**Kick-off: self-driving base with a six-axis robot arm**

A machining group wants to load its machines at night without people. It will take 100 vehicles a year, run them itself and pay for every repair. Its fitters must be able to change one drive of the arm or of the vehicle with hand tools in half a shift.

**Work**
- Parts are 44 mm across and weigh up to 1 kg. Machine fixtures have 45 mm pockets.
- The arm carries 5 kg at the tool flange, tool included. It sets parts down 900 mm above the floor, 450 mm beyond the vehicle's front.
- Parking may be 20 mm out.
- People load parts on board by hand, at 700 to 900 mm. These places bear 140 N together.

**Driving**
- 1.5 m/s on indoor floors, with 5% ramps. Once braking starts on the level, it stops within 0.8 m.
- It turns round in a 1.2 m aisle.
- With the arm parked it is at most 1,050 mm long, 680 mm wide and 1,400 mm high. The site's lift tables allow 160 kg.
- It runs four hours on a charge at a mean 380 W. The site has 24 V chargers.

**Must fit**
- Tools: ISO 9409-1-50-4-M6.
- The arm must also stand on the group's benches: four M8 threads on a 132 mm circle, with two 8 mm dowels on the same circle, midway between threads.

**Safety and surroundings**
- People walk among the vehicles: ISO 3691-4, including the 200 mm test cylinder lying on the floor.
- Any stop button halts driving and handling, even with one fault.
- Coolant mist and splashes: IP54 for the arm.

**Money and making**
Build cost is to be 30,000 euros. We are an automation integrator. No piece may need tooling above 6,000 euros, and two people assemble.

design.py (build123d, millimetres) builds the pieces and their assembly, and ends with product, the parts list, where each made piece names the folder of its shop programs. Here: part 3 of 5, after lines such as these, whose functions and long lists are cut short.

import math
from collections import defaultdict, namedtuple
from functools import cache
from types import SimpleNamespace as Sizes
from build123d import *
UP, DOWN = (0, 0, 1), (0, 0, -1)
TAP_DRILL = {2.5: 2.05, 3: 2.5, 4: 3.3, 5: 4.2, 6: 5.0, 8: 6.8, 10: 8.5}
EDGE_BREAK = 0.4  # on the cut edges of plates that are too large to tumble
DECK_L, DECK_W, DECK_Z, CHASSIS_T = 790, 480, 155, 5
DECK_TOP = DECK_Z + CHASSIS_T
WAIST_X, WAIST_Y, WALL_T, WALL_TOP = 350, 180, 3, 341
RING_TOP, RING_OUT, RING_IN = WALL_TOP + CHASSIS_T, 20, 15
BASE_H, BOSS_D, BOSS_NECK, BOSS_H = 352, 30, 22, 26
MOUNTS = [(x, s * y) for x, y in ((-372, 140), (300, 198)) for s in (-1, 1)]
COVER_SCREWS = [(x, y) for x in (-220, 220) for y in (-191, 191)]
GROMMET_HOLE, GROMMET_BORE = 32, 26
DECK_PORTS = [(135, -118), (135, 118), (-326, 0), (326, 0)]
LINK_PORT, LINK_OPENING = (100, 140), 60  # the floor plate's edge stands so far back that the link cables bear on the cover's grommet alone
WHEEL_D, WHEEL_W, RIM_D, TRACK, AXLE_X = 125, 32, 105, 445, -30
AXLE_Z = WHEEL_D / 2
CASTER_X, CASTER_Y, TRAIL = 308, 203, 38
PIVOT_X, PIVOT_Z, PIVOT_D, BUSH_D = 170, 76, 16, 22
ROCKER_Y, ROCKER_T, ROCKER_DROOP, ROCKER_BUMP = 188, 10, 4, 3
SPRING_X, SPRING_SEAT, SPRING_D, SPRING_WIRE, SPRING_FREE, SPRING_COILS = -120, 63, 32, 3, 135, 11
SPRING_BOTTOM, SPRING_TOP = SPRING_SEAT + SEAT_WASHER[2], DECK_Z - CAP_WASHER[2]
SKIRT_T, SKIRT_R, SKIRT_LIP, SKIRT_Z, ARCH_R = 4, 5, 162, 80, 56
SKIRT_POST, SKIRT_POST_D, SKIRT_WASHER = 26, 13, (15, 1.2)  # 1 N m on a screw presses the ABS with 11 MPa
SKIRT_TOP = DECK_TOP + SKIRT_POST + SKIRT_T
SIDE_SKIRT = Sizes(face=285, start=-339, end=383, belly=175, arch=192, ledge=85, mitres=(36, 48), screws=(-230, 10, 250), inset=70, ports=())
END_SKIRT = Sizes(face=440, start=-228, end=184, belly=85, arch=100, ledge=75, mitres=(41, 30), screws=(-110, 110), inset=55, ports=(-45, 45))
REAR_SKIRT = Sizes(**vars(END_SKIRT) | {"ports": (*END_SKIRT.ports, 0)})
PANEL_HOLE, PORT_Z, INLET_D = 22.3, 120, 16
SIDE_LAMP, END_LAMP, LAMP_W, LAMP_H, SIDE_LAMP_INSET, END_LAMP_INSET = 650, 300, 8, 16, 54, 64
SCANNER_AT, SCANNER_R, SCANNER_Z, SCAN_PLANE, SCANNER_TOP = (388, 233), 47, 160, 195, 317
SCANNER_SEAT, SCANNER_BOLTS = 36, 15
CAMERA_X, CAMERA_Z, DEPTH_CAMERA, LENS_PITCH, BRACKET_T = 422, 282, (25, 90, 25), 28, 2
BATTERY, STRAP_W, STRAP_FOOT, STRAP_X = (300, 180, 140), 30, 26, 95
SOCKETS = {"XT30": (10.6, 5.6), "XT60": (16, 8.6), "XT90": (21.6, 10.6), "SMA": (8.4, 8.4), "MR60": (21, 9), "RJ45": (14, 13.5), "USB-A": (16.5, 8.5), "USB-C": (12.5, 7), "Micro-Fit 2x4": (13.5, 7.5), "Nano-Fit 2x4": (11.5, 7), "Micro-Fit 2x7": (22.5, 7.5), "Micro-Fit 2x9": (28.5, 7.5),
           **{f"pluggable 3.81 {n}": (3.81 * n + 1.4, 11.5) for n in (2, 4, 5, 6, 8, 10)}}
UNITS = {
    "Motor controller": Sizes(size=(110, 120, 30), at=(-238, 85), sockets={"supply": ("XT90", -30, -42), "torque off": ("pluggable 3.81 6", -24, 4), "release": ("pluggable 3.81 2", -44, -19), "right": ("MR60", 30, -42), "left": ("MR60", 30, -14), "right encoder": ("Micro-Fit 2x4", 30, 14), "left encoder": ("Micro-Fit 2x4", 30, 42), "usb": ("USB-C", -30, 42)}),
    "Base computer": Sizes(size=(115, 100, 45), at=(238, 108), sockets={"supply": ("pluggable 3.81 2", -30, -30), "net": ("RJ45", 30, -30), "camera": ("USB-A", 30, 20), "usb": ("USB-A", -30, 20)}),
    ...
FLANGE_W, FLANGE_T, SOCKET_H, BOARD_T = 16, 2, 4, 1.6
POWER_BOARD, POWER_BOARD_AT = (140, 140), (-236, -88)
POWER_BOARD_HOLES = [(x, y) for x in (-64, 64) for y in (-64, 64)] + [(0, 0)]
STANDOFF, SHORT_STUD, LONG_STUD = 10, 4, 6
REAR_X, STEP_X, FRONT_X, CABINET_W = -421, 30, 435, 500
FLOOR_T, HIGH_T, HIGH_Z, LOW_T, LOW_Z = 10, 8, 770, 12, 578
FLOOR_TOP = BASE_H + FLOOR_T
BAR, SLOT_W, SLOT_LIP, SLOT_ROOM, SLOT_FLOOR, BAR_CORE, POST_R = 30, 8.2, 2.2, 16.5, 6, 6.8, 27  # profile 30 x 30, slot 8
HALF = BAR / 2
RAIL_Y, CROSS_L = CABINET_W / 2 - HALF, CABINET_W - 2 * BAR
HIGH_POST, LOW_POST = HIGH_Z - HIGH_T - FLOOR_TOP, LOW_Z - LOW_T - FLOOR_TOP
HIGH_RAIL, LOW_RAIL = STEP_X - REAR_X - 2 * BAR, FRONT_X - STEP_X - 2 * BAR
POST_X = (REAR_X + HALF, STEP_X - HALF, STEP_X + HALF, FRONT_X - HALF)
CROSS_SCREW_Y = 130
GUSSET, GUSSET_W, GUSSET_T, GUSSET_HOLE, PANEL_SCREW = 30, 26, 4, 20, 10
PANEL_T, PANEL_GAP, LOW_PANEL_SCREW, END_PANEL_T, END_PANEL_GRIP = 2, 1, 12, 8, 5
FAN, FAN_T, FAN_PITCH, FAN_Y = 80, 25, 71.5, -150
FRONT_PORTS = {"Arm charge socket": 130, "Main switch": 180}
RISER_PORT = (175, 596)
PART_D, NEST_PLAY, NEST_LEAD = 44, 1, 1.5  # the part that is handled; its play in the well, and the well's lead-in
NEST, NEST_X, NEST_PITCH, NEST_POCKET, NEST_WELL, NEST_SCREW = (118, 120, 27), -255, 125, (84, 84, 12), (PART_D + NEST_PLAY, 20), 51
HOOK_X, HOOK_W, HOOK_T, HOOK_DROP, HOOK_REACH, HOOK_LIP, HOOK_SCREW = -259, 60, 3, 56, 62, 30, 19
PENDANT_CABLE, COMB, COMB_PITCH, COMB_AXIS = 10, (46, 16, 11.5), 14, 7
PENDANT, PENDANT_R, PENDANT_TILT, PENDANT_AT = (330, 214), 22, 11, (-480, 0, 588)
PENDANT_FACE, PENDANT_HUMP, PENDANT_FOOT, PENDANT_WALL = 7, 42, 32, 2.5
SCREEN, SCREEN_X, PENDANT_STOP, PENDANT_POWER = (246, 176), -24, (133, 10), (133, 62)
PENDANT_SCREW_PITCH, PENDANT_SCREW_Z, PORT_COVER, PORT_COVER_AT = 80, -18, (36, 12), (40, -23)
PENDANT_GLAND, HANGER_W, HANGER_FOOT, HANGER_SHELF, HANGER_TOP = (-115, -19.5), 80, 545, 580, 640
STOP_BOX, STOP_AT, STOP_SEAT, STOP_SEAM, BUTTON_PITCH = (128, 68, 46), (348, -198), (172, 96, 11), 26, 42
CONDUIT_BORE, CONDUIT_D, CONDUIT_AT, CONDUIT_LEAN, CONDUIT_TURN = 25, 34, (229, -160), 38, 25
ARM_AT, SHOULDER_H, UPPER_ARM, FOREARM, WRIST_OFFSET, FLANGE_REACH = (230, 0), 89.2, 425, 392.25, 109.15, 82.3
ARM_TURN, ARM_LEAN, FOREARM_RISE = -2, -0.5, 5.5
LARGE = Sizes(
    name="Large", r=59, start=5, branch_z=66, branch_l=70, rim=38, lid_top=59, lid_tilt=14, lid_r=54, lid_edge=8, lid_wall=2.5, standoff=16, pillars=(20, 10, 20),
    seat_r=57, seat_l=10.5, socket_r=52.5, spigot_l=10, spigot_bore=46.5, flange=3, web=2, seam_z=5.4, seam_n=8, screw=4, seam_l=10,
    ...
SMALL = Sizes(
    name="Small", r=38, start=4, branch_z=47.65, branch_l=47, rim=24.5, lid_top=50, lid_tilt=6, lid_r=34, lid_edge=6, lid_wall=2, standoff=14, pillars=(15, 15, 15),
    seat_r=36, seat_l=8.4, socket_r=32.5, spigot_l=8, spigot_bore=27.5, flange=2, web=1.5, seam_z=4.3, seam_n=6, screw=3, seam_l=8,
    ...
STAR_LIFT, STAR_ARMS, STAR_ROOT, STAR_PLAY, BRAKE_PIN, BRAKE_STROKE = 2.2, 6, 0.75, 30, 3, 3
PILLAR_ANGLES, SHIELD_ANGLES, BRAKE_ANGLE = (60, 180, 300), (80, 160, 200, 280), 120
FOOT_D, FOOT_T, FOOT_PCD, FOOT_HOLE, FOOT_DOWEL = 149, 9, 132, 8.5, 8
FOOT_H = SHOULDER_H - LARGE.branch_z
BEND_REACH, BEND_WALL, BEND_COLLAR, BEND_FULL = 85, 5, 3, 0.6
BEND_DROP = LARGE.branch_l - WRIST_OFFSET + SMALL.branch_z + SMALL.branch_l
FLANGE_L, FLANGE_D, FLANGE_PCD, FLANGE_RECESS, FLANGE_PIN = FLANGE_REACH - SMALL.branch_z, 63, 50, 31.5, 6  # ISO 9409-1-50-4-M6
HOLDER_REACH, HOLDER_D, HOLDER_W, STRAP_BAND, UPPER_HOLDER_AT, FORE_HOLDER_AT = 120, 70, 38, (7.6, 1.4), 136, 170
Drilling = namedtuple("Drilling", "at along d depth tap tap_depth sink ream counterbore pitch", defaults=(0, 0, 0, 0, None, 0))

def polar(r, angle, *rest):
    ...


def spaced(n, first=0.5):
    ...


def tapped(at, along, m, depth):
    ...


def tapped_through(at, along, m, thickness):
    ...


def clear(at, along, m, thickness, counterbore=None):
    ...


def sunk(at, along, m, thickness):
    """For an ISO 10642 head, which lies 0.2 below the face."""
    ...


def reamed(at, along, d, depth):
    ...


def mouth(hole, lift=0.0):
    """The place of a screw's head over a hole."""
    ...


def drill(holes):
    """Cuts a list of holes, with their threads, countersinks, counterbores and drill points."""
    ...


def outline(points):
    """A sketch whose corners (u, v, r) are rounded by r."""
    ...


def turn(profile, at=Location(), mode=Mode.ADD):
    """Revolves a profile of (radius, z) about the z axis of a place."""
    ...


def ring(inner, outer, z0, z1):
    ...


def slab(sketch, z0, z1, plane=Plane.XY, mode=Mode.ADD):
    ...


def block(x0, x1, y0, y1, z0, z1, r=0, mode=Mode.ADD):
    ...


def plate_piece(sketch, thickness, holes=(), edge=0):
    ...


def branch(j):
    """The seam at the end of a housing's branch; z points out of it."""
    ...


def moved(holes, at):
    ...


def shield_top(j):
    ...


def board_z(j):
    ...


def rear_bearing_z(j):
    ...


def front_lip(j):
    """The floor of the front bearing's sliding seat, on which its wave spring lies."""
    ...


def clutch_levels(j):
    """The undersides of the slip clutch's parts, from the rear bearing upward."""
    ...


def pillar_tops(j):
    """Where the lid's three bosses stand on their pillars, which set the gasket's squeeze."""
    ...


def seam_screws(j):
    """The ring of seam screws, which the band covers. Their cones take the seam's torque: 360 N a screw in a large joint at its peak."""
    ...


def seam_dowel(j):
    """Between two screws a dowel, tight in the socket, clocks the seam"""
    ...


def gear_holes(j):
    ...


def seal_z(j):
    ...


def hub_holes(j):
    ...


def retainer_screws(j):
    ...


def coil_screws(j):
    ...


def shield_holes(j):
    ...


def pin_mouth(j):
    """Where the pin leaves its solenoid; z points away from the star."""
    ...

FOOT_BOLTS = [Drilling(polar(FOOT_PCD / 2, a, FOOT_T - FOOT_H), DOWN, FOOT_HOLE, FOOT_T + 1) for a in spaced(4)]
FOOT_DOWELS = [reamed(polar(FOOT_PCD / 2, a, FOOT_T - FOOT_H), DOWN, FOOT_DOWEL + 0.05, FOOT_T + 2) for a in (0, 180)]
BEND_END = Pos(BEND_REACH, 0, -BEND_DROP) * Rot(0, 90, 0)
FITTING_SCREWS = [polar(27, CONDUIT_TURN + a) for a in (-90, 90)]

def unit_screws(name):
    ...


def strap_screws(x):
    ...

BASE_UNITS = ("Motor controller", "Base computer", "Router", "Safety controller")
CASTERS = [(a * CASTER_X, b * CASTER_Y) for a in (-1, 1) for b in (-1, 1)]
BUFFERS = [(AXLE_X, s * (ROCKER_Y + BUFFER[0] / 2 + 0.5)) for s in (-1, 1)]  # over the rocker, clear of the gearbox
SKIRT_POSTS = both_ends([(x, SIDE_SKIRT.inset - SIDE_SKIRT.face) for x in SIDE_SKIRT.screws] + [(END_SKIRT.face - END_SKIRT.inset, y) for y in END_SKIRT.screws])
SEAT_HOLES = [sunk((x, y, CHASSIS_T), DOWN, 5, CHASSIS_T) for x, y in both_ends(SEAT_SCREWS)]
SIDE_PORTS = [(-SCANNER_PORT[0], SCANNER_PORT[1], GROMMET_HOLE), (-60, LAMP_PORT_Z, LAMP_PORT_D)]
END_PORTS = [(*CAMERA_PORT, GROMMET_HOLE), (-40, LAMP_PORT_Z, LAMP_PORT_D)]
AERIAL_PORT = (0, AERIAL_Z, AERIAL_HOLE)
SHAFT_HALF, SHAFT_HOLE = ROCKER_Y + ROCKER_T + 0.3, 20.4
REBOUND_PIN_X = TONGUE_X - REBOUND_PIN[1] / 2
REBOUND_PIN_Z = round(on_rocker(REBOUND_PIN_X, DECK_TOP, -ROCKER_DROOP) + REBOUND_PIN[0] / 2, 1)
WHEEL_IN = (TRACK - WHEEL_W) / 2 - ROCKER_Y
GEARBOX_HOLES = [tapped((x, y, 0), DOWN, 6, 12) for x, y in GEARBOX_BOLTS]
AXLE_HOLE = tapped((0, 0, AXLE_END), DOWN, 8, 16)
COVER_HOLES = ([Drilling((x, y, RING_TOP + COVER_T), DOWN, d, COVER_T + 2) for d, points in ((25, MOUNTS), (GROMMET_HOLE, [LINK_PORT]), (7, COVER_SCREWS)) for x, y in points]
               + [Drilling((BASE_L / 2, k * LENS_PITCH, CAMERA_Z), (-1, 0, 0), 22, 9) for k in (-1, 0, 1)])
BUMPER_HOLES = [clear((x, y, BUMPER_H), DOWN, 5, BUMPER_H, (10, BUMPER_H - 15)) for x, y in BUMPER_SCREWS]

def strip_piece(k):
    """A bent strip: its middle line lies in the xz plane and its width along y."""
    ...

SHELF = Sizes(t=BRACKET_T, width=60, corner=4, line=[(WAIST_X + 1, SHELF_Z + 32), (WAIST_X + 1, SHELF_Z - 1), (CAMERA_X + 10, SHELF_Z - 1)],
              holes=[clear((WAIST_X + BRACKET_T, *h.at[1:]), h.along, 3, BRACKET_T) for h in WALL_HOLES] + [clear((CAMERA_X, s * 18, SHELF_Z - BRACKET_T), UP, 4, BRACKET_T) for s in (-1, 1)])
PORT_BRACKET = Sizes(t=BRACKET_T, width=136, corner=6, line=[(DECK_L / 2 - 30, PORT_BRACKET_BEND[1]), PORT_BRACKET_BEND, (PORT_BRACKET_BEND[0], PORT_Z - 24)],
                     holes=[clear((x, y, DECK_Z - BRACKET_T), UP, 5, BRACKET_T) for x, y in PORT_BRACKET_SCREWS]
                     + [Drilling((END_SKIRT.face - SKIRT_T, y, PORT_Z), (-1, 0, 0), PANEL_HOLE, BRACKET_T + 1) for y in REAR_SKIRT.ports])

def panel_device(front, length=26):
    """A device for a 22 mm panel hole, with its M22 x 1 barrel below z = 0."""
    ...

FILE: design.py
# ================================================================ Batteries and electronics
def socket(kind, at):
    w, d = SOCKETS[kind]
    with Locations(at):
        Box(w + 3, d + 3, 2 * SOCKET_H)
        with Locations((0, 0, SOCKET_H)):
            Box(w, d, SOCKET_H, mode=Mode.SUBTRACT)


def make_unit(name):
    """A cased unit with two mounting flanges, cooling grooves and its sockets on top."""
    (length, width, height), sockets = UNITS[name].size, UNITS[name].sockets
    with BuildPart() as p:
        block(-length / 2, length / 2, -width / 2, width / 2, 0, height, r=3)
        block(-length / 2 - FLANGE_W, length / 2 + FLANGE_W, 6 - width / 2, width / 2 - 6, 0, FLANGE_T, r=3)
        with Locations(*[(0, s * width / 2, height * k / 5) for s in (-1, 1) for k in range(1, 5)]):
            Box(length - 16, 4, 2.5, mode=Mode.SUBTRACT)
        for kind, x, y in sockets.values():
            socket(kind, Pos(x, y, height))
        drill([clear((s * (length + FLANGE_W + 3) / 2, 0, FLANGE_T), DOWN, 6 if length > 400 else 4, FLANGE_T) for s in (-1, 1)])
    return p.part


BATTERY_LEDGE = Pos(-BATTERY[0] / 2 + 22, 0, BATTERY[2] - 30)
BATTERY_SOCKETS = {"Base battery": {"out": ("XT60", -72), "enable": ("pluggable 3.81 4", -54), "charge": ("XT30", -38), "drives": ("XT90", -22)},
                   "Arm battery": {"out": ("XT60", -50), "enable": ("pluggable 3.81 2", 70), "charge": ("XT30", 40)}}


def make_battery(name):
    x, y, z = BATTERY[0] / 2, BATTERY[1] / 2, BATTERY[2]
    with BuildPart() as p:
        slab(outline([(-y, 0), (y, 0), (y, z, 6), (-y, z, 6)]), -x, x, Plane.YZ)
        block(-x, 36 - x, -y, y, z - 30, z, mode=Mode.SUBTRACT)
        with Locations(*[(a * STRAP_X + b * (STRAP_W / 2 + 1.6), 0, z) for a in (-1, 1) for b in (-1, 1)]):  # ribs beside the straps
            Box(3, 2 * y - 14, 4)
        for kind, y in BATTERY_SOCKETS[name].values():
            socket(kind, BATTERY_LEDGE * Pos(0, y))
    return p.part


STRAP_HALF = [(BATTERY[1] / 2 + 1.3, BATTERY[2] + 1), (BATTERY[1] / 2 + 1.3, 1), (BATTERY[1] / 2 + STRAP_FOOT, 1)]
BATTERY_STRAP = Sizes(t=BRACKET_T, width=STRAP_W, corner=4, line=[(-x, z) for x, z in STRAP_HALF[::-1]] + STRAP_HALF,
                      holes=[clear((y, 0, BRACKET_T), DOWN, 5, BRACKET_T) for _, y in strap_screws(0)[:2]])


def make_battery_strap():
    return strip_piece(BATTERY_STRAP)


def power_board_sketch():
    with BuildSketch() as s:
        RectangleRounded(*POWER_BOARD, 3)
        with Locations(*POWER_BOARD_HOLES):
            Circle(1.6, mode=Mode.SUBTRACT)
    return s.sketch


def make_power_board():
    return plate_piece(power_board_sketch(), BOARD_T)


FAN_SCREWS = [(x * FAN_PITCH / 2, y * FAN_PITCH / 2) for x in (-1, 1) for y in (-1, 1)]
FAN_HOLES = [tapped((x, y, 0), DOWN, 4, 10) for x, y in FAN_SCREWS]


def make_fan():
    with BuildPart() as p:
        block(-FAN / 2, FAN / 2, -FAN / 2, FAN / 2, -FAN_T, 0, r=4)
        turn(ring(16, FAN / 2 - 2, -FAN_T, 0), mode=Mode.SUBTRACT)
        with Locations(*[Rot(0, 0, a) * Pos(26.5, 0, -FAN_T / 2) * Rot(55, 0, 0) for a in spaced(7)]):
            Box(24, 20, 1.2)
        drill(FAN_HOLES)
    return p.part


# ================================================================ Cabinet
def slot_points(angle):
    """The outline of one slot, anticlockwise round the profile, in the face that looks along the angle."""
    half = [(HALF, SLOT_W / 2), (HALF - SLOT_LIP, SLOT_W / 2), (HALF - SLOT_LIP, SLOT_ROOM / 2), (SLOT_FLOOR + 4, SLOT_ROOM / 2), (SLOT_FLOOR, SLOT_ROOM / 2 - 4)]
    c, s = (round(v) for v in polar(1, angle))
    return [(c * x - s * y, s * x + c * y) for x, y in [(u, -v) for u, v in half] + half[::-1]]


SQUARE_SECTION = [*slot_points(0), (HALF, HALF, 2), *slot_points(90), (-HALF, HALF, 2), *slot_points(180), (-HALF, -HALF, 2), *slot_points(270), (HALF, -HALF, 2)]
ROUND_SECTION = [*slot_points(0), (HALF, HALF, 2), *slot_points(90), (-HALF, HALF, 2), (-HALF, -HALF, POST_R), (HALF, -HALF, 2)]


def end_threads(length):
    return [tapped((0, 0, 0), UP, 8, 20), tapped((0, 0, length), DOWN, 8, 20)]


def key_holes(*heights):
    """A key reaches the cross rails' end screws through these."""
    return [Drilling((0, -SLOT_FLOOR, z), (0, 1, 0), 6.5, 2 * SLOT_FLOOR + 1) for z in heights]


HIGH_STEP_HOLES = key_holes(HALF, LOW_Z - HALF - FLOOR_TOP, HIGH_POST - HALF) + end_threads(HIGH_POST)
LOW_STEP_HOLES = key_holes(HALF, LOW_POST - HALF) + end_threads(LOW_POST)


def profile_bar(section, length, holes=()):
    with BuildPart() as p:
        slab(outline(section), 0, length)
        turn(ring(0, BAR_CORE / 2, 0, length), mode=Mode.SUBTRACT)
        if holes:
            drill(holes)
    return p.part


def make_high_corner_post():
    return profile_bar(ROUND_SECTION, HIGH_POST, end_threads(HIGH_POST))


def make_low_corner_post():
    return profile_bar(ROUND_SECTION, LOW_POST, end_threads(LOW_POST))


def make_high_step_post():
    return profile_bar(SQUARE_SECTION, HIGH_POST, HIGH_STEP_HOLES)


def make_low_step_post():
    return profile_bar(SQUARE_SECTION, LOW_POST, LOW_STEP_HOLES)


def make_high_side_rail():
    return profile_bar(SQUARE_SECTION, HIGH_RAIL)


def make_low_side_rail():
    return profile_bar(SQUARE_SECTION, LOW_RAIL)


def make_cross_rail():
    return profile_bar(SQUARE_SECTION, CROSS_L, end_threads(CROSS_L))


def make_slot_nut():
    """M6 nut for slot 8; z = 0 is the profile's face."""
    half = [(3.9, -0.6), (3.9, -SLOT_LIP), (7.9, -SLOT_LIP), (7.9, -4.8), (5.2, -7.5)]
    with BuildPart() as p:
        slab(outline(half + [(-y, z) for y, z in half[::-1]]), -6, 6, Plane.YZ)  # without the sprung ball that keeps it where it is set
        turn(ring(0, 3, -8, 0), mode=Mode.SUBTRACT)
    return p.part


GUSSET_BOLTS = [clear((GUSSET_HOLE, 0, GUSSET_T), DOWN, 6, GUSSET_T), clear((GUSSET_T, 0, GUSSET_HOLE), (-1, 0, 0), 6, GUSSET_T)]
GUSSET_THREADS = [Drilling((PANEL_SCREW, s * GUSSET_W / 2, PANEL_SCREW), (0, -s, 0), TAP_DRILL[4], GUSSET_T + 1, 4, GUSSET_T + 0.5) for s in (-1, 1)]


def make_corner_bracket():
    """Die-cast inner bracket, with a thread in each cheek for a panel."""
    with BuildPart() as p:
        slab(outline([(0, 0), (GUSSET, 0), (GUSSET, GUSSET_T), (GUSSET_T, GUSSET), (0, GUSSET)]), -GUSSET_W / 2, GUSSET_W / 2, Plane.XZ)
        block(GUSSET_T, GUSSET, GUSSET_T - GUSSET_W / 2, GUSSET_W / 2 - GUSSET_T, GUSSET_T, GUSSET, mode=Mode.SUBTRACT)
        drill(GUSSET_BOLTS + GUSSET_THREADS)
    return p.part


def cabinet_plan(x0, x1, ports=()):
    r0, r1, y = POST_R if x0 == REAR_X else 2, POST_R if x1 == FRONT_X else 2, CABINET_W / 2
    with BuildSketch() as s:
        add(outline([(x0, -y, r0), (x1, -y, r1), (x1, y, r1), (x0, y, r0)]))
        for at, d in ports:
            with Locations(at):
                Circle(d / 2, mode=Mode.SUBTRACT)
    return s.sketch


def post_screws(xs, z, along, t):
    return [sunk((x, s * RAIL_Y, z), along, 8, t) for x in xs for s in (-1, 1)]


def rail_screws(xs, z, along, t):
    return [sunk((x, s * CROSS_SCREW_Y, z), along, 6, t) for x in xs for s in (-1, 1)]


CABINET_UNITS = ("Converter", "Vision computer", "Network switch", "Terminal module")
NESTS = [(NEST_X, (k - 1.5) * NEST_PITCH) for k in range(4)]
NEST_HOLES = [clear((s * NEST_SCREW, s * NEST_SCREW, NEST[2]), DOWN, 5, NEST[2], (10, 9)) for s in (-1, 1)]
STOP_SCREWS = [(s * (STOP_BOX[0] / 2 - 9), s * (STOP_BOX[1] / 2 - 9)) for s in (-1, 1)]
MOUNT_HOLES = [sunk((x, y, FLOOR_T), DOWN, 10, FLOOR_T) for x, y in MOUNTS]
FLOOR_HOLES = (post_screws(POST_X, 0, UP, FLOOR_T) + rail_screws(POST_X[::3], 0, UP, FLOOR_T) + MOUNT_HOLES
               + [tapped_through((x, y, FLOOR_T), DOWN, 5, FLOOR_T) for x, y in strap_screws(ARM_AT[0])]
               + [tapped_through((x, y, FLOOR_T), DOWN, 4, FLOOR_T) for name in CABINET_UNITS for x, y in unit_screws(name)])
HIGH_DECK_HOLES = (post_screws(POST_X[:2], HIGH_T, DOWN, HIGH_T) + rail_screws(POST_X[:2], HIGH_T, DOWN, HIGH_T)
                   + [tapped_through((x + h.at[0], y + h.at[1], HIGH_T), DOWN, 5, HIGH_T) for x, y in NESTS for h in NEST_HOLES])
ARM_DECK_HOLES = (post_screws(POST_X[2:], LOW_T, DOWN, LOW_T) + rail_screws(POST_X[2:], LOW_T, DOWN, LOW_T)
                  + [tapped_through((ARM_AT[0] + h.at[0], ARM_AT[1] + h.at[1], LOW_T), DOWN, 8, LOW_T) for h in FOOT_BOLTS]
                  + [reamed((ARM_AT[0] + h.at[0], ARM_AT[1] + h.at[1], LOW_T), DOWN, FOOT_DOWEL, LOW_T + 2) for h in FOOT_DOWELS]
                  + [tapped_through((at[0] + x, at[1] + y, LOW_T), DOWN, 4, LOW_T) for at, points in ((STOP_AT, STOP_SCREWS), (CONDUIT_AT, FITTING_SCREWS)) for x, y in points])


def floor_sketch():
    """It clears the cover's grommet and screw heads, so that it stands on the four bosses alone."""
    return cabinet_plan(REAR_X, FRONT_X, [(LINK_PORT, LINK_OPENING)] + [(at, 14) for at in COVER_SCREWS])


def high_deck_sketch():
    return cabinet_plan(REAR_X, STEP_X)


def arm_deck_sketch():
    return cabinet_plan(STEP_X, FRONT_X, [(ARM_AT, 30), (CONDUIT_AT, 36), (STOP_AT, 30)])


def make_floor_plate():
    return plate_piece(floor_sketch(), FLOOR_T, FLOOR_HOLES, EDGE_BREAK)


def make_high_deck():
    return plate_piece(high_deck_sketch(), HIGH_T, HIGH_DECK_HOLES, EDGE_BREAK)


def make_arm_deck():
    return plate_piece(arm_deck_sketch(), LOW_T, ARM_DECK_HOLES, EDGE_BREAK)


HIGH_PANEL = Sizes(size=(HIGH_RAIL - 2 * PANEL_GAP, HIGH_POST - 2 * BAR - 2 * PANEL_GAP), screws=(HIGH_RAIL - 2 * PANEL_SCREW, HIGH_POST - 2 * BAR - 2 * PANEL_SCREW), hole=5.2)
LOW_PANEL = Sizes(size=(LOW_RAIL, LOW_POST + 4), screws=(LOW_RAIL - 2 * LOW_PANEL_SCREW, LOW_POST - BAR), hole=7)
RISER_H = HIGH_Z - HIGH_T - BAR - LOW_Z


def side_panel_sketch(k):
    with BuildSketch() as s:
        RectangleRounded(*k.size, 3)
        with GridLocations(*k.screws, 2, 2):
            Circle(k.hole / 2, mode=Mode.SUBTRACT)
    return s.sketch


def make_high_side_panel():
    return plate_piece(side_panel_sketch(HIGH_PANEL), PANEL_T, edge=EDGE_BREAK)


def make_low_side_panel():
    return plate_piece(side_panel_sketch(LOW_PANEL), PANEL_T, edge=EDGE_BREAK)


def end_panel_outline(opening):
    """Stands on the floor of the lower rail's slot; the corners clear the rails' end screws. y = 0 is the top of that rail."""
    x, g, low = CROSS_L / 2 - 1, END_PANEL_GRIP, SLOT_FLOOR - HALF
    side = [(x, low), (x, 1), (x + g, 1), (x + g, opening - 1), (x, opening - 1), (x, opening + g)]
    return outline(side + [(-u, v) for u, v in side[::-1]])


REAR_PANEL_HOLES = [clear((s * 25, HANGER_FOOT + 10 - FLOOR_TOP - BAR, END_PANEL_T), DOWN, 5, END_PANEL_T) for s in (-1, 1)]
FAN_AT = (FAN_Y, LOW_POST / 2 - BAR)
FRONT_PANEL_HOLES = [clear((FAN_AT[0] + x, FAN_AT[1] + y, END_PANEL_T), DOWN, 4, END_PANEL_T) for x, y in FAN_SCREWS]
RISER_HOLE = Drilling((RISER_PORT[0], RISER_PORT[1] - LOW_Z, END_PANEL_T), DOWN, 14.5, 16, 16, 12, pitch=1.5)

def rear_panel_sketch():
    with BuildSketch() as s:
        add(end_panel_outline(HIGH_POST - 2 * BAR))
        with Locations((0, 300)):  # air outlet
            with GridLocations(18, 1, 11, 1):
                SlotOverall(45, 8, rotation=90, mode=Mode.SUBTRACT)
    return s.sketch


def front_panel_sketch():
    with BuildSketch() as s:
        add(end_panel_outline(LOW_POST - 2 * BAR))
        with Locations(FAN_AT):  # air inlet
            with GridLocations(14, 1, 5, 1):
                SlotOverall(56, 6, rotation=90, mode=Mode.SUBTRACT)
        with Locations(*[(y, FAN_AT[1]) for y in FRONT_PORTS.values()]):
            Circle(PANEL_HOLE / 2, mode=Mode.SUBTRACT)
    return s.sketch


def make_rear_panel():
    return plate_piece(rear_panel_sketch(), END_PANEL_T, REAR_PANEL_HOLES)


def make_front_panel():
    return plate_piece(front_panel_sketch(), END_PANEL_T, FRONT_PANEL_HOLES)


def make_riser_panel():
    return plate_piece(end_panel_outline(RISER_H), END_PANEL_T, [RISER_HOLE])


def make_nest():
    x, y, z = NEST[0] / 2, NEST[1] / 2, NEST[2]
    with BuildPart() as p:
        block(-x, x, -y, y, 0, z, r=3)
        block(-NEST_POCKET[0] / 2, NEST_POCKET[0] / 2, -NEST_POCKET[1] / 2, NEST_POCKET[1] / 2, z - NEST_POCKET[2], z, r=10, mode=Mode.SUBTRACT)
        turn(ring(0, NEST_WELL[0] / 2, z - NEST_WELL[1], z), mode=Mode.SUBTRACT)
        chamfer(p.edges(Select.LAST).filter_by(GeomType.CIRCLE).sort_by(Axis.Z)[-1], NEST_LEAD)
        drill(NEST_HOLES)
    return p.part


HOOK = Sizes(t=HOOK_T, width=HOOK_W, corner=7, line=[(HOOK_T / 2, HALF - 1), (HOOK_T / 2, -HOOK_DROP), (HOOK_REACH, -HOOK_DROP), (HOOK_REACH, HOOK_LIP - HOOK_DROP)],
             holes=[clear((HOOK_T, s * HOOK_SCREW, 0), (-1, 0, 0), 6, HOOK_T) for s in (-1, 1)])
REAR_FACE = POST_X[0] - END_PANEL_T / 2
PENDANT_PLACE = Plane(PENDANT_AT, x_dir=(0, -1, 0), z_dir=(-math.cos(math.radians(PENDANT_TILT)), 0, math.sin(math.radians(PENDANT_TILT)))).location
PENDANT_BACK_X = PENDANT_AT[0] + PENDANT_HUMP * math.cos(math.radians(PENDANT_TILT))
HANGER_X = (REAR_FACE - HOOK_T / 2, PENDANT_BACK_X + HOOK_T / 2 + 0.2)
HANGER = Sizes(t=HOOK_T, width=HANGER_W, corner=6, line=[(HANGER_X[0], HANGER_FOOT), (HANGER_X[0], HANGER_SHELF), (HANGER_X[1], HANGER_SHELF), (HANGER_X[1], HANGER_TOP)],
               holes=[clear((REAR_FACE - HOOK_T, s * 25, HANGER_FOOT + 10), (1, 0, 0), 5, HOOK_T) for s in (-1, 1)])


def make_cable_hook():
    return strip_piece(HOOK)


def make_cable_comb():
    """Three open slots in soft rubber keep the turns from shaking off a hook; a hand pulls them out"""
    with BuildSketch() as s:
        Rectangle(COMB[0], COMB[2], align=(Align.CENTER, Align.MIN))
        with Locations(*[(k * COMB_PITCH, COMB_AXIS) for k in (-1, 0, 1)]):
            Circle(PENDANT_CABLE / 2, mode=Mode.SUBTRACT)
            Polygon((0, 0), (6, 5), (-6, 5), align=None, mode=Mode.SUBTRACT)
    with BuildPart() as p:
        slab(s.sketch, -COMB[1] / 2, COMB[1] / 2, Plane.XZ)
    return p.part


def make_pendant_hanger():
    return strip_piece(HANGER)


@cache
def pendant_body(wall=0.0):
    """z = 0 is the screen's side. The upper back tapers by the angle at which the pendant hangs."""
    x, y = PENDANT[0] / 2 - wall, PENDANT[1] / 2 - wall
    top = PENDANT_HUMP - (y + 1) * math.tan(math.radians(PENDANT_TILT))
    with BuildPart() as p:
        block(-x, x, -y, y, -PENDANT_HUMP - 1, -wall, r=PENDANT_R - wall)
        fillet(p.faces().sort_by(Axis.Z)[-1].edges(), 5 - wall)
        slab(outline([(-y - 1, 1), (-y - 1, wall - PENDANT_FOOT), (0, wall - PENDANT_HUMP, 60 - wall), (y + 1, wall - top), (y + 1, 1)]), -x - 1, x + 1, Plane.YZ, Mode.INTERSECT)
    return p.part


PENDANT_SCREWS = [clear((s * PENDANT[0] / 2, k * PENDANT_SCREW_PITCH, PENDANT_SCREW_Z), (-s, 0, 0), 3, 2 * PENDANT_WALL, (6.4, PENDANT_WALL)) for s in (-1, 1) for k in (-1, 0, 1)]
LUG_FACE = PENDANT[0] / 2 - 2 * PENDANT_WALL
PORT_COVER_PLANE = Plane((PENDANT[0] / 2, *PORT_COVER_AT), x_dir=(0, 1, 0), z_dir=(1, 0, 0))


def port_sketch(inset):
    with BuildSketch() as s:
        SlotOverall(PORT_COVER[0] - 2 * inset, PORT_COVER[1] - 2 * inset)
    return s.sketch


def make_port_cover():
    """Shuts the service opening in the pendant's side."""
    with BuildPart() as p:
        slab(port_sketch(0), 0, 1.2)
        chamfer(p.faces().sort_by(Axis.Z)[-1].edges(), 0.6)
        slab(port_sketch(2), -PENDANT_WALL, 0)
        slab(port_sketch(1.4), -PENDANT_WALL - 1.5, -PENDANT_WALL)
        chamfer(p.faces().sort_by(Axis.Z)[0].edges(), 1)
    return p.part


def make_pendant_front():
    with BuildPart() as p:
        add(pendant_body())
        add(pendant_body(PENDANT_WALL), mode=Mode.SUBTRACT)
        split(bisect_by=Plane.XY.offset(-PENDANT_FACE), keep=Keep.TOP)
        for h in PENDANT_SCREWS:  # lugs for the side screws
            block(*sorted(-h.along[0] * x for x in (LUG_FACE - 9, LUG_FACE)), h.at[1] - 4, h.at[1] + 4, PENDANT_SCREW_Z - 4, -2, r=1)
        block(SCREEN_X - SCREEN[0] / 2 + 6, SCREEN_X + SCREEN[0] / 2 - 6, 6 - SCREEN[1] / 2, SCREEN[1] / 2 - 6, -PENDANT_WALL, 0, r=2, mode=Mode.SUBTRACT)
        drill([Drilling((*at, 0), DOWN, PANEL_HOLE + 0.2, 4) for at in (PENDANT_STOP, PENDANT_POWER)] + [Drilling((-h.along[0] * LUG_FACE, *h.at[1:]), h.along, 2.3, 10) for h in PENDANT_SCREWS])
    return p.part


PENDANT_GLAND_HOLE = Drilling((PENDANT_GLAND[0], -PENDANT[1] / 2, PENDANT_GLAND[1]), (0, 1, 0), 16.4, PENDANT_WALL + 1)


def make_pendant_back():
    half = HANGER_W / 2
    with BuildPart() as p:
        add(pendant_body())
        add(pendant_body(PENDANT_WALL), mode=Mode.SUBTRACT)
        for h in PENDANT_SCREWS:
            turn([(0, -2 * PENDANT_WALL), (5, -2 * PENDANT_WALL, 0.8), (5, -1), (0, -1)], mouth(h))
        slab(port_sketch(2), -PENDANT_WALL, 0, PORT_COVER_PLANE, Mode.SUBTRACT)
        split(bisect_by=Plane.XY.offset(-PENDANT_FACE), keep=Keep.BOTTOM)
        with Locations(PENDANT_PLACE.inverse() * Pos(PENDANT_BACK_X, 0, HANGER_TOP)):  # the pocket that slips over the hanger
            with Locations((-1, 0, 4)):
                Box(HOOK_T + 5, 2 * half + 8, 44, align=(Align.MIN, Align.CENTER, Align.MAX))
            Box(HOOK_T + 0.7, 2 * half + 1, 41, align=(Align.MIN, Align.CENTER, Align.MAX), mode=Mode.SUBTRACT)
        drill(PENDANT_SCREWS + [PENDANT_GLAND_HOLE])
    return p.part


def make_touch_panel():
    with BuildPart() as p:
        block(SCREEN_X - SCREEN[0] / 2, SCREEN_X + SCREEN[0] / 2, -SCREEN[1] / 2, SCREEN[1] / 2, -9, -PENDANT_WALL, r=2)
        block(-135, 50, -25, 45, -25, -9, r=2)
    return p.part


def make_stop_box():
    x, y, z = STOP_BOX[0] / 2, STOP_BOX[1] / 2, STOP_BOX[2]
    with BuildPart() as p:
        block(-x, x, -y, y, 0, z, r=6)
        fillet(p.faces().sort_by(Axis.Z)[-1].edges(), 3)
        with BuildSketch(Plane.XY.offset(STOP_SEAM)):  # the lid's seam
            Rectangle(2 * x + 2, 2 * y + 2)
            RectangleRounded(2 * x - 1.2, 2 * y - 1.2, 5.4, mode=Mode.SUBTRACT)
        extrude(amount=0.8, mode=Mode.SUBTRACT)
        drill([clear((*at, z), DOWN, 4, z, (8, z - 5)) for at in STOP_SCREWS] + [Drilling((s * BUTTON_PITCH / 2, 0, z), DOWN, 22.1, 20) for s in (-1, 1)])
    return p.part


def make_stop_button():
    return panel_device([(14, 8), (13, 8), (15, 20), (19, 24), (19, 33, 3), (0, 34)], 18)


def make_reset_button():
    return panel_device([(14, 6, 1), (11, 6), (11, 7.5, 1), (0, 7.5)], 18)


def make_stop_box_seat():
    """A tray whose cheeks guard the ends of the box."""
    x, y, z, inner = STOP_SEAT[0] / 2, STOP_SEAT[1] / 2, STOP_SEAT[2], STOP_BOX[0] / 2 + 1
    with BuildPart() as p:
        block(-x, x, -y, y, 0, z, r=20)
        fillet(p.faces().sort_by(Axis.Z)[-1].edges(), 4)
        for s in (-1, 1):
            slab(outline([(-26, z - 1), (26, z - 1), (14, z + 36, 8), (-14, z + 36, 8)]), *sorted((s * inner, s * (inner + 9))), Plane.YZ)
            block(*sorted((s * 20, s * 46)), 8 - y, y - 8, 0, z - 3, r=4, mode=Mode.SUBTRACT)
        drill([clear((*at, z), DOWN, 4, z) for at in STOP_SCREWS] + [Drilling((0, 0, z), DOWN, 30, z + 1)])
    return p.part


# ================================================================ Where each copy stands, and the order of assembly
places, bodies = defaultdict(list), defaultdict(list, chassis=[])
joins, joints, couples, drives, stops, springs, wheels, named = [], [], [], [], [], [], [], {}
# These clamp thin sheet or plastic, or bear reversing loads, so they are bought with a locking patch.
LOCKED_SCREWS = ("Button screw M8x16", "Button screw M6x10", "Button screw M6x12", "Cap screw M5x10", "Cap screw M4x8", "Cap screw M2.5x6",
                 "Button screw M3x6", "Button screw M4x8", "Button screw M5x12", "Washer screw M5x12", "Cap screw M5x20", "Cap screw M5x25", "Countersunk screw M4x10", "Countersunk screw M3x8")


def point(at, *p):
    return [round(v, 3) for v in (at * Pos(*p)).position]


def heading(at, way=UP):
    return [round(v, 6) for v in (at * Pos(way)).position - at.position]


def place(piece, at, body="chassis"):
    if piece in LOCKED_SCREWS:
        piece += " with nylon patch"
    places[piece].append(at)
    bodies[body].append(f"{piece}-{len(places[piece])}")
    return bodies[body][-1]


def hinge(name, on, moves, at, **more):
    joints.append({"name": name, "type": "hinge", "on": on, "moves": moves, "at": point(at, 0, 0, 0), "axis": heading(at), **more})


class Steps(list):
    """An order of assembly. Ways are given in the frame of what is put."""

    def __init__(self, body="chassis"):
        super().__init__()
        self.body = body

    def bring(self, names, at=Location(), way=UP, travel=60):
        self.append({"put": list(names), "from": heading(at, way), "travel": travel})

    def put(self, piece, at, way=UP, travel=60, body=None, **joined):
        name = place(piece, at, body or self.body)
        self.bring([name], at, way, travel)
        joins.extend([name, other, how] for how, other in joined.items())
        return name

    def put_all(self, piece, ats, travel=60, body=None, way=UP):
        ways = defaultdict(list)
        for at in ats:
            ways[tuple(heading(at, way))].append(place(piece, at, body or self.body))
        self.extend({"put": names, "from": list(along), "travel": travel} for along, names in ways.items())
        return [name for names in ways.values() for name in names]

    def screw(self, kind, m, length, holes, at=Location(), lift=0.0, body=None):
        seats = [at * mouth(h, lift - (h.counterbore[1] if h.counterbore else 0.2 if h.sink else 0)) for h in holes]
        return self.put_all(f"{kind} screw {'' if kind == 'Tapping' else 'M'}{m}x{length}", seats, length + 2, body)

    def reach_in(self, piece, ats, travel, then):
        """For what goes in from the side first, and then along its own axis."""
        self.extend({"put": [place(piece, at, self.body)], "path": [[travel * v for v in heading(at)], list(then)]} for at in ats)

    def wrap(self, piece, at, how, body=None, **joined):
        name = place(piece, at, body or self.body)
        self.append({"put": [name], "in_place": how})
        joins.extend([name, other, kind] for kind, other in joined.items())
        return name

    def fit(self, name, steps, at=Location(), way=UP, travel=150):
        self.append({"group": name, "steps": steps})
        self.bring(["@" + name], at, way, travel)


def weld_chassis(order):
    deck = named["deck"] = order.put("Chassis deck", Pos(0, 0, DECK_Z))
    tub = order.put("Motor tub", Location(), DOWN, weld=deck)
    named["cross shaft"] = order.put("Cross shaft", Pos(PIVOT_X, 0, PIVOT_Z) * Rot(90, 0, 0), travel=450, weld=tub)
    walls = [order.put("Waist wall", Rot(0, 0, a), travel=200, weld=deck) for a in (0, 180)]
    top = Steps()
    plate = top.put("Chassis top plate", Pos(0, 0, WALL_TOP))
    for at in MOUNTS:
        top.put("Mounting boss", Pos(at), DOWN, weld=plate)
    order.fit("top plate", top)
    joins.extend([[*walls, "weld"]] + [[plate, wall, "weld"] for wall in walls])


def fit_running_gear(order):
    buffers = order.put_all("Rocker buffer", [Pos(*at, DECK_Z) for at in BUFFERS], 12, way=DOWN)
    for side, s, buffer in zip(("right", "left"), (-1, 1), buffers):
        arm, wheel = f"{side} rocker", f"{side} drive wheel"
        axle = named[f"{side} axle"] = Plane((AXLE_X, s * ROCKER_Y, AXLE_Z), x_dir=(-s, 0, 0), z_dir=(0, s, 0)).location
        pivot = Plane((PIVOT_X, s * ROCKER_Y, PIVOT_Z), z_dir=(0, s, 0)).location
        tongue, hub_at = Pos(SPRING_X, s * (ROCKER_Y + ROCKER_T / 2)), axle * Pos(0, 0, WHEEL_IN + WHEEL_W / 2)
        unit = Steps(arm)
        rocker = named[arm] = unit.put("Rocker", Pos(0, tongue.position.Y) * Rot(90, 0, 0))
        unit.put("Rocker bush", pivot, DOWN, press=rocker)
        motor, shaft = place("Wheel gearmotor", axle, arm), place("Wheel axle", axle, wheel)
        named[f"{side} motor"] = motor
        unit.bring([motor, shaft], axle, DOWN)
        unit.screw("Cap", 6, 20, GEARBOX_HOLES, axle, ROCKER_T)
        unit.put("Spring seat washer", tongue * Pos(0, 0, SPRING_SEAT), travel=120)
        coil = unit.put("Rocker spring", tongue * Pos(0, 0, SPRING_BOTTOM), travel=120)
        unit.put("Spring cap washer", tongue * Pos(0, 0, SPRING_TOP), body="chassis")
        pin = unit.put("Rebound pin", Pos(REBOUND_PIN_X, tongue.position.Y, REBOUND_PIN_Z) * Rot(0, 90, 0), DOWN, press=rocker)
        unit.put("Wheel key", axle, (1, 0, 0), body=wheel)
        tyred = Steps(wheel)
        tyred.put("Drive tyre", hub_at, overmould=tyred.put("Wheel hub", hub_at))
        unit.fit(wheel, tyred, axle)
        unit.put("Large washer M8", hub_at * Pos(0, 0, WHEEL_W / 2 - 6), body=wheel)
        unit.screw("Button", 8, 16, [AXLE_HOLE], axle, 2.5, wheel)
        order.fit(arm, unit, axle, travel=260)  # a spring compressor holds the upper washer down while it slides under the deck
        order.put("Large washer M8", pivot * Pos(0, 0, SHAFT_HALF - ROCKER_Y))
        order.put("Button screw M8x16", pivot * Pos(0, 0, SHAFT_HALF - ROCKER_Y + 2))
        hinge(arm, "chassis", arm, Pos(PIVOT_X, s * (ROCKER_Y - 15), PIVOT_Z) * Rot(-90, 0, 0), range=[-ROCKER_DROOP, ROCKER_BUMP])
        hinge(wheel, arm, wheel, Pos(axle.position) * Rot(-90, 0, 0))
        stops.extend([{"joint": arm, "at": ROCKER_BUMP, "between": [rocker, buffer]}, {"joint": arm, "at": -ROCKER_DROOP, "between": [pin, named["deck"]]}])
        springs.append({"copy": coil, "from": [arm, point(tongue, 0, 0, SPRING_BOTTOM)], "to": ["chassis", point(tongue, 0, 0, SPRING_TOP)]})
        drives.append({"joint": wheel, "by": [motor, shaft], "rated": 10, "peak": 25, "speed": 1375, "brake": True})
        wheels.append([wheel, f"Drive tyre-{len(places['Drive tyre'])}"])
    for k, at in enumerate(CASTERS, 1):
        fork, wheel, axle = f"caster {k} swivel", f"caster {k} wheel", Pos(at) * Pos(-TRAIL, 0, AXLE_Z) * Rot(-90, 0, 0)
        order.bring([place("Caster stem", Pos(at)), place("Caster fork", Pos(at), fork), place("Caster wheel", axle, wheel), place("Caster tyre", axle, wheel)], way=DOWN)
        order.put("Lock nut M12", Pos(*at, DECK_TOP), travel=25)
        hinge(fork, "chassis", fork, Pos(*at, DECK_Z - 9))
        hinge(wheel, fork, wheel, axle)
        wheels.append([wheel, f"Caster tyre-{k}"])


def fit_unit(order, name, z):
    at = Pos(*UNITS[name].at, z)
    named[name] = Sizes(copy=order.put(name, at, travel=420), at=at)
    order.put_all("Cap screw M4x8", [Pos(x, y, z + FLANGE_T) for x, y in unit_screws(name)], 12)


def fit_battery(order, name, at):
    named[name] = Sizes(copy=order.put(name, at, travel=250), at=at)
    for s in (-1, 1):
        strap = at * Pos(s * STRAP_X, 0, 0) * Rot(0, 0, 90)
        order.put("Battery strap", strap, travel=250)
        order.screw("Cap", 5, 10, BATTERY_STRAP.holes, strap)


def fit_base_electrics(order):
    order.put_all("Round standoff M5x26", [Pos(*at, DECK_TOP) for at in SKIRT_POSTS], 12)
    for at in DECK_PORTS:
        order.put("Deck grommet", Pos(*at, DECK_Z), travel=12, snap=named["deck"])
    for k, a in enumerate((0, 180), 1):
        side, end = Rot(0, 0, a) * Plane.XZ.offset(WAIST_Y - WALL_T).location, Rot(0, 0, a) * Plane.YZ.offset(WAIST_X - WALL_T).location
        for wall, ports in ((side, SIDE_PORTS), (end, END_PORTS)):
            for u, z, d in ports:
                order.put("Wall grommet" if d == GROMMET_HOLE else "Small grommet", wall * Pos(u, z), travel=12, snap=f"Waist wall-{k}")
        foot = side * Pos(*AERIAL_PORT[:2], WALL_T)
        named[f"aerial {k}"] = Sizes(copy=order.put("Aerial", foot, travel=20), at=foot)
        order.put("Gland nut", foot * Pos(0, 0, -WALL_T - 3), DOWN, 20)
    fit_battery(order, "Base battery", Pos(0, 0, DECK_TOP))
    for name in BASE_UNITS:
        fit_unit(order, name, DECK_TOP)
    posts = [Pos(*POWER_BOARD_AT, DECK_TOP) * Pos(at) for at in POWER_BOARD_HOLES]
    order.put_all("Standoff M3x10", posts)
    order.put("Power board", Pos(*POWER_BOARD_AT, DECK_TOP + STANDOFF), travel=200)
    order.put_all("Cap screw M3x8", [at * Pos(0, 0, STANDOFF + BOARD_T) for at in posts])
    for name, a in (("front scanner", 0), ("rear scanner", 180)):
        at, unit = Rot(0, 0, a) * Pos(SCANNER_AT) * Rot(0, 0, 45), Steps()
        named[name] = Sizes(copy=place("Scanner case", at), at=at)
        unit.bring([named[name].copy, place("Safety scanner", at)])
        unit.put("Corner seat", at * Pos(-SCANNER_SEAT, 0, (SCANNER_TOP + WALL_TOP) / 2))
        order.fit(name, unit, at, (1, 0, 0))
    order.screw("Countersunk", 5, 35, SEAT_HOLES, Pos(0, 0, WALL_TOP))
    order.put("Camera shelf", Location(), (1, 0, 0))
    order.screw("Button", 3, 6, SHELF.holes[:2])
    order.put("Depth camera", Location())
    order.screw("Cap", 4, 8, SHELF.holes[2:])


def fit_panel_device(order, device, port, panel_t):
    name = order.put(device, port)
    order.put("Panel nut", port * Pos(0, 0, -panel_t - 3), DOWN)
    if device.endswith("socket"):
        order.put("Socket cap", port, press=name)
    return Sizes(copy=name, at=port)


def fit_base_covers(order):
    named["lamps"], named["ports"] = [], []
    for a, end_skirt, devices in ((0, ("End skirt", END_SKIRT), ("Ultrasonic sensor",) * 2), (180, ("Rear skirt", REAR_SKIRT), ("Main switch", "Charge socket", "Brake release switch"))):
        corner = Rot(0, 0, a) * Pos(SCANNER_AT[0], -SCANNER_AT[1], DECK_TOP)
        order.put("Corner bumper", corner)
        order.screw("Cap", 5, 20, BUMPER_HOLES, corner)
        for kind, (piece, k), inset, at in (("Side", ("Side skirt", SIDE_SKIRT), SIDE_LAMP_INSET, Rot(0, 0, a)), ("End", end_skirt, END_LAMP_INSET, Rot(0, 0, a + 90))):
            at, unit = at * Pos(0, -k.face), Steps()
            panel = unit.put(piece, at)
            if k.ports:
                unit.put("Port bracket", Rot(0, 0, a), (-1, 0, 0))
            for x, device in zip(k.ports, devices):
                named["ports"].append(fit_panel_device(unit, device, at * Pos(x, 0, PORT_Z) * Rot(90, 0, 0), SKIRT_T + BRACKET_T))
            order.fit(panel, unit, at, (0, -1, 0))
            if k.ports:
                order.screw("Cap", 5, 10, PORT_BRACKET.holes[:2], Rot(0, 0, a))
            order.put_all("Washer screw M5x12", [at * Pos(x, k.inset, SKIRT_TOP + SKIRT_WASHER[1]) for x in k.screws], 14)
            strip = at * Pos((k.start + k.end) / 2 - 4, inset, SKIRT_TOP)
            named["lamps"].append(Sizes(copy=order.put(f"{kind} light strip", strip, (0, -1, 0), 80, glue=panel), at=at, inset=inset + LAMP_W))
    wire_base(order)
    cover = order.put("Top cover", Location(), travel=150)
    order.put("Deck grommet", Pos(*LINK_PORT, RING_TOP), travel=12, snap=cover)  # the plateau keeps nearly all of the 4.5 mm sheet; the cover is drawn with an even wall
    order.screw("Button", 5, 12, COVER_HOLES[5:9])


def nutted_rail(piece, at, nuts, length):
    unit = Steps()
    name = unit.put(piece, at)
    unit.bring([place("Slot nut", nut) for nut in nuts], at, travel=length)
    return name, unit


def cross_at(x, z):
    return Pos(x, -CROSS_L / 2, z) * Rot(-90, 0, 0)


def build_frame():
    frame, low, side = Steps(), FLOOR_TOP + BAR, CABINET_W / 2
    frame.put("Floor plate", Pos(0, 0, BASE_H))
    for x, piece, turns in zip(POST_X, ("High corner post", "High step post", "Low step post", "Low corner post"), ((0, 270), (0, 0), (0, 0), (90, 180))):
        frame.put_all(piece, [Pos(x, s * RAIL_Y, FLOOR_TOP) * Rot(0, 0, a) for s, a in zip((-1, 1), turns)])
    frame.screw("Countersunk", 8, 25, post_screws(POST_X, BASE_H, UP, FLOOR_T))

    def face_nut(x, s, z):
        return Pos(x, s * side, z) * Rot(-90 * s, 0, 0)

    for piece, x0, length, top in (("High side rail", REAR_X + BAR, HIGH_RAIL, HIGH_Z - HIGH_T - BAR), ("Low side rail", STEP_X + BAR, LOW_RAIL, LOW_Z - LOW_T - BAR)):
        for s in (-1, 1):
            for z, b in ((low, 1), (top, -1)):
                corners = [Plane((x, s * RAIL_Y, z), x_dir=(a, 0, 0), z_dir=(0, 0, b)).location for x, a in ((x0, 1), (x0 + length, -1))]
                nuts = [at * Pos(GUSSET_HOLE, 0, 0) for at in corners]
                if length == LOW_RAIL:
                    nuts += [face_nut(x, s, z - b * HALF) for x in (x0 + LOW_PANEL_SCREW, x0 + length - LOW_PANEL_SCREW)]
                else:
                    nuts += [face_nut(HOOK_X + a * HOOK_SCREW, s, z - b * HALF) for a in (-1, 1) if s < 0] + [Pos(UNITS["Arm controller"].at[0], s * RAIL_Y, z)] * (b > 0)
                frame.bring([place("Slot nut", at * Pos(0, 0, GUSSET_HOLE) * Rot(0, 90, 0)) for at in corners], travel=400)
                name, unit = nutted_rail(piece, Pos(x0, s * RAIL_Y, z - b * HALF) * Rot(0, 90, 0), nuts, length)
                unit.put_all("Corner bracket", corners)  # each rail gets its brackets on the bench
                unit.put_all("Button screw M6x12", [at * mouth(GUSSET_BOLTS[0]) for at in corners], 30)
                frame.fit(name, unit, travel=420)
                frame.reach_in("Button screw M6x12", [at * mouth(GUSSET_BOLTS[1]) for at in corners], 30, (0, 60 * s, 0))

    def panel_at(x, z):
        return Plane.YZ.offset(x - END_PANEL_T / 2).location * Pos(0, z)

    for x in POST_X[::3]:
        frame.fit(*nutted_rail("Cross rail", cross_at(x, FLOOR_TOP + HALF), [Pos(x, s * CROSS_SCREW_Y, FLOOR_TOP) * Rot(180, 0, 90) for s in (-1, 1)], CROSS_L), travel=420)
    frame.screw("Countersunk", 6, 16, rail_screws(POST_X[::3], BASE_H, UP, FLOOR_T))
    unit, riser = Steps(), cross_at(POST_X[1], LOW_Z - HALF)
    unit.put("Cross rail", riser)
    unit.screw("Button", 8, 16, end_threads(CROSS_L), riser, SLOT_LIP)
    frame.fit("riser rail", unit, travel=250)
    frame.put("Rear panel", panel_at(POST_X[0], low), (0, 1, 0), 400)
    frame.put("Riser panel", panel_at(POST_X[1], LOW_Z), (0, 1, 0), 220)
    front = panel_at(POST_X[3], low)
    frame.put("Front panel", front, (0, 1, 0), 220)
    named["Fan"] = Sizes(copy=frame.put("Fan", front * Pos(FAN_AT), DOWN), at=front * Pos(FAN_AT))
    frame.screw("Cap", 4, 16, FRONT_PANEL_HOLES, front)
    for device, y in FRONT_PORTS.items():
        named[device] = fit_panel_device(frame, device, front * Pos(y, FAN_AT[1], END_PANEL_T), END_PANEL_T)
    frame.put("Pendant hanger", Location(), (-1, 0, 0))
    frame.screw("Button", 5, 20, HANGER.holes)
    frame.reach_in("Lock nut M5", [panel_at(POST_X[0], low) * mouth(h) for h in REAR_PANEL_HOLES], 30, (0, 0, 260))
    named["riser gland"] = Sizes(at=panel_at(POST_X[1], LOW_Z) * mouth(RISER_HOLE))
    return frame


def fit_deck(order, piece, xs, z, t, screw):
    """A deck gets its two cross rails on the bench. At the step, the rail's end screws slide down the posts' slots."""
    unit = Steps()
    unit.put(piece, Pos(0, 0, z - t))
    for x in xs:
        at = cross_at(x, z - t - HALF)
        name, rail = nutted_rail("Cross rail", at, [Pos(x, s * CROSS_SCREW_Y, z - t) * Rot(0, 0, 90) for s in (-1, 1)], CROSS_L)
        if x in POST_X[1:3]:
            rail.screw("Button", 8, 16, end_threads(CROSS_L), at, SLOT_LIP)
        unit.fit(name, rail, way=DOWN, travel=40)
    unit.screw("Countersunk", 6, screw, rail_screws(xs, z, DOWN, t))
    order.fit(piece.lower(), unit, travel=260)
    order.screw("Countersunk", 8, 25, post_screws(xs, z, DOWN, t))


def fit_cabinet(order):
    order.fit("cabinet frame", build_frame())
    order.screw("Countersunk", 10, 30, MOUNT_HOLES, Pos(0, 0, BASE_H))
    fit_battery(order, "Arm battery", Pos(ARM_AT[0], 0, FLOOR_TOP))
    for name in CABINET_UNITS:
        fit_unit(order, name, FLOOR_TOP)
    at = Pos(*UNITS["Arm controller"].at, FLOOR_TOP + BAR) * Rot(0, 0, 90)
    named["Arm controller"] = Sizes(copy=order.put("Arm controller", at, (1, 0, 0), 520), at=at)
    for s in (-1, 1):
        order.reach_in("Button screw M6x10", [at * Pos(s * RAIL_Y, 0, FLANGE_T)], 12, (0, 60 * s, 0))
    wire_cabinet(order)
    fit_deck(order, "Arm deck", POST_X[2:], LOW_Z, LOW_T, 20)
    named["riser gland"].copy = order.put("Cable gland", named["riser gland"].at)
    fit_deck(order, "High deck", POST_X[:2], HIGH_Z, HIGH_T, 16)
    order.put_all("Nest", [Pos(*at, HIGH_Z) for at in NESTS])
    order.screw("Cap", 5, 25, [h for at in NESTS for h in moved(NEST_HOLES, Pos(*at, HIGH_Z))])
    order.put("Stop box seat", Pos(*STOP_AT, LOW_Z))
    box = Pos(*STOP_AT, LOW_Z + STOP_SEAT[2])
    order.bring([place("Stop box", box), place("Emergency stop button", box * Pos(BUTTON_PITCH / 2, 0, STOP_BOX[2])), place("Reset button", box * Pos(-BUTTON_PITCH / 2, 0, STOP_BOX[2]))])
    # Buttons and switches move in use and are drawn without their stroke
    order.put_all("Cap screw M4x25", [box * Pos(*at, 5) for at in STOP_SCREWS], 70)
    order.put("Conduit fitting", Pos(*CONDUIT_AT, LOW_Z))
    order.put_all("Cap screw M4x16", [Pos(*CONDUIT_AT, LOW_Z + 4) * Pos(at) for at in FITTING_SCREWS])


def joint_module(name, j, at, output, case, driven):
    """Builds one joint on the bench. at: the housing's frame; output: the hub's; case and driven: their bodies."""
    unit, motor, top = Steps(case), f"{name} rotor", shield_top(j)
    shell = unit.put(f"{j.name} housing", at)
    coils = unit.put(f"{j.name} stator", at * Pos(0, 0, j.stack_z), travel=100, glue=shell)
    unit.put(f"{j.name} wave spring", at * Pos(0, 0, front_lip(j)), travel=100)  # drawn flat, at its fitted height
    spindle, levels = Steps(motor), clutch_levels(j)
    shaft = spindle.put(f"{j.name} motor shaft", at)
    magnets = spindle.put(f"{j.name} rotor", at * Pos(0, 0, j.stack_z), glue=shaft)

    def press_bearing(steps, z, way):
        inner = place(f"{j.name} bearing inner ring", at * Pos(0, 0, z), motor)
        steps.bring([inner, place(f"{j.name} bearing outer ring", at * Pos(0, 0, z), case)], at, way)
        joins.append([inner, shaft, "press"])

    press_bearing(spindle, j.front_z, DOWN)
    unit.fit(motor, spindle, at)
    unit.put(f"{j.name} end shield", at, travel=80)
    unit.screw("Cap", j.shield_screw, 12, shield_holes(j)[:4], at)
    press_bearing(unit, rear_bearing_z(j), UP)  # the shaft's nose stands on the press's anvil
    unit.put(f"{j.name} clutch collar", at, body=motor, press=shaft)
    unit.put(f"{j.name} bearing retainer", at * Pos(0, 0, top))
    unit.put_all("Cap screw M2.5x6", [at * Pos(x, y, top + j.retainer_t) for x, y in retainer_screws(j)])
    gear = [place(f"{j.name} flexspline", at, case), place(f"{j.name} circular spline", output, driven), place(f"{j.name} wave generator", at, motor)]
    unit.bring(gear, at, DOWN)  # drawn round, without teeth and rollers
    joins.append([gear[2], shaft, "press"])
    unit.screw("Cap", j.screw, j.ring_l, gear_holes(j), at, j.gear_z - j.ring_z)
    flange = Steps(driven)
    hub = flange.put(f"{j.name} hub", output)
    flange.put(f"{j.name} shaft seal", output * Pos(0, 0, seal_z(j)), press=hub)
    tube = flange.put(f"{j.name} cable tube", output, press=hub)
    flange.put(f"{j.name} slide ring", output, travel=100)
    unit.fit(f"{name} output", flange, at, DOWN)
    unit.screw("Cap", j.screw, j.hub_l, hub_holes(j), output, body=driven)
    disc = Steps(f"{name} brake star")
    star = disc.put(f"{j.name} brake star", at * Pos(0, 0, levels.star))
    linings = [disc.put(f"{j.name} clutch lining", at * Pos(0, 0, z), way, glue=star) for z, way in zip(levels.linings, (DOWN, UP))]
    unit.fit(disc.body, disc, at, travel=60)
    plate = unit.put(f"{j.name} pressure plate", at * Pos(0, 0, levels.plate), body=motor)
    unit.put(f"{j.name} clutch spring", at * Pos(0, 0, levels.spring), body=motor)  # drawn flat, at its fitted height
    unit.put(f"{j.name} circlip", at * Pos(0, 0, levels.circlip), body=motor, snap=shaft)
    brake = at * Rot(0, 0, BRAKE_ANGLE) * Pos(0, 0, top)
    coil, pin = place(f"{j.name} brake solenoid", brake, case), place(f"{j.name} brake pin", brake * pin_mouth(j), f"{name} brake pin")
    unit.bring([coil, pin], at)
    joints.append({"name": f"{name} brake pin", "type": "slide", "on": case, "moves": f"{name} brake pin", "at": point(brake * pin_mouth(j), 0, 0, 4),
                   "axis": heading(brake, (-1, 0, 0)), "range": [0, BRAKE_STROKE], "holds_by": [coil, pin]})  # held back by the coil's current
    unit.put_all("Cap screw M2.5x6", [brake * Pos(x, y, 1.5) for x, y in coil_screws(j)])
    unit.put(f"{j.name} motor encoder disc", at, body=motor, glue=shaft)
    unit.put(f"{j.name} output encoder ring", output, body=driven, glue=tube)
    unit.put_all(f"Standoff M3x{j.standoff}", [at * Pos(polar(j.pillar_r, a, top)) for a in PILLAR_ANGLES])
    board = unit.put(f"{j.name} drive board", at * Pos(0, 0, board_z(j)))
    guide = unit.put(f"{j.name} cable guide", at * Pos(0, 0, board_z(j) + BOARD_T), glue=board)
    pillars = [unit.put(f"Standoff M3x{length}", at * tip * Pos(0, 0, -length)) for tip, length in zip(pillar_tops(j), j.pillars)]
    hinge(motor, case, motor, at * Pos(0, 0, j.stack_z))
    hinge(f"{name} clutch", motor, disc.body, at * Pos(0, 0, levels.star + j.star_t / 2), holds_by=[plate, linings[1]])
    drives.append({"joint": name, "by": [coils, magnets], "rated": j.torque[0], "peak": j.torque[1], "speed": 180, "brake": True})
    named[name] = Sizes(j=j, at=at, case=case, shell=shell, board=board, stator=coils, solenoid=coil, gear=gear, guide=guide, pillars=pillars)
    return unit


def close_seam(order, j, at, body, socket_piece):
    order.put(f"{j.name} seam dowel", at * mouth(seam_dowel(j), -0.2), travel=15, body=body, press=socket_piece)
    order.screw("Countersunk", j.screw, j.seam_l, seam_screws(j), at, body=body)
    return order.wrap(f"{j.name} band", at, "opened", body, press=socket_piece)  # it holds by its stretch

FOOT_AT = Pos(*ARM_AT, LOW_Z + FOOT_H)
J1 = FOOT_AT * Rot(0, 0, 90 + ARM_TURN)
J2 = J1 * branch(LARGE) * Rot(0, 0, 180 + ARM_LEAN)
J3 = J2 * Pos(UPPER_ARM, 0, 0) * Rot(0, 0, 180)
BEND_AT = J3 * Rot(0, 0, 90 + FOREARM_RISE - ARM_LEAN)
J4 = BEND_AT * Pos(FOREARM, 0, -BEND_DROP) * Rot(0, 180, 0) * Pos(0, 0, -SMALL.branch_z)
J5 = J4 * Rot(0, 0, 180 + FOREARM_RISE) * branch(SMALL).inverse()
J6 = J5 * Rot(0, 0, 90) * branch(SMALL).inverse()
TOOL_AT = J6 * Pos(0, 0, -FLANGE_L)
STRAPS = {"Upper": J2 * branch(LARGE) * Pos(0, 0, UPPER_HOLDER_AT) * Rot(0, 0, 76), "Fore": BEND_AT * BEND_END * Pos(0, 0, FORE_HOLDER_AT - BEND_REACH) * Rot(0, 0, 100)}
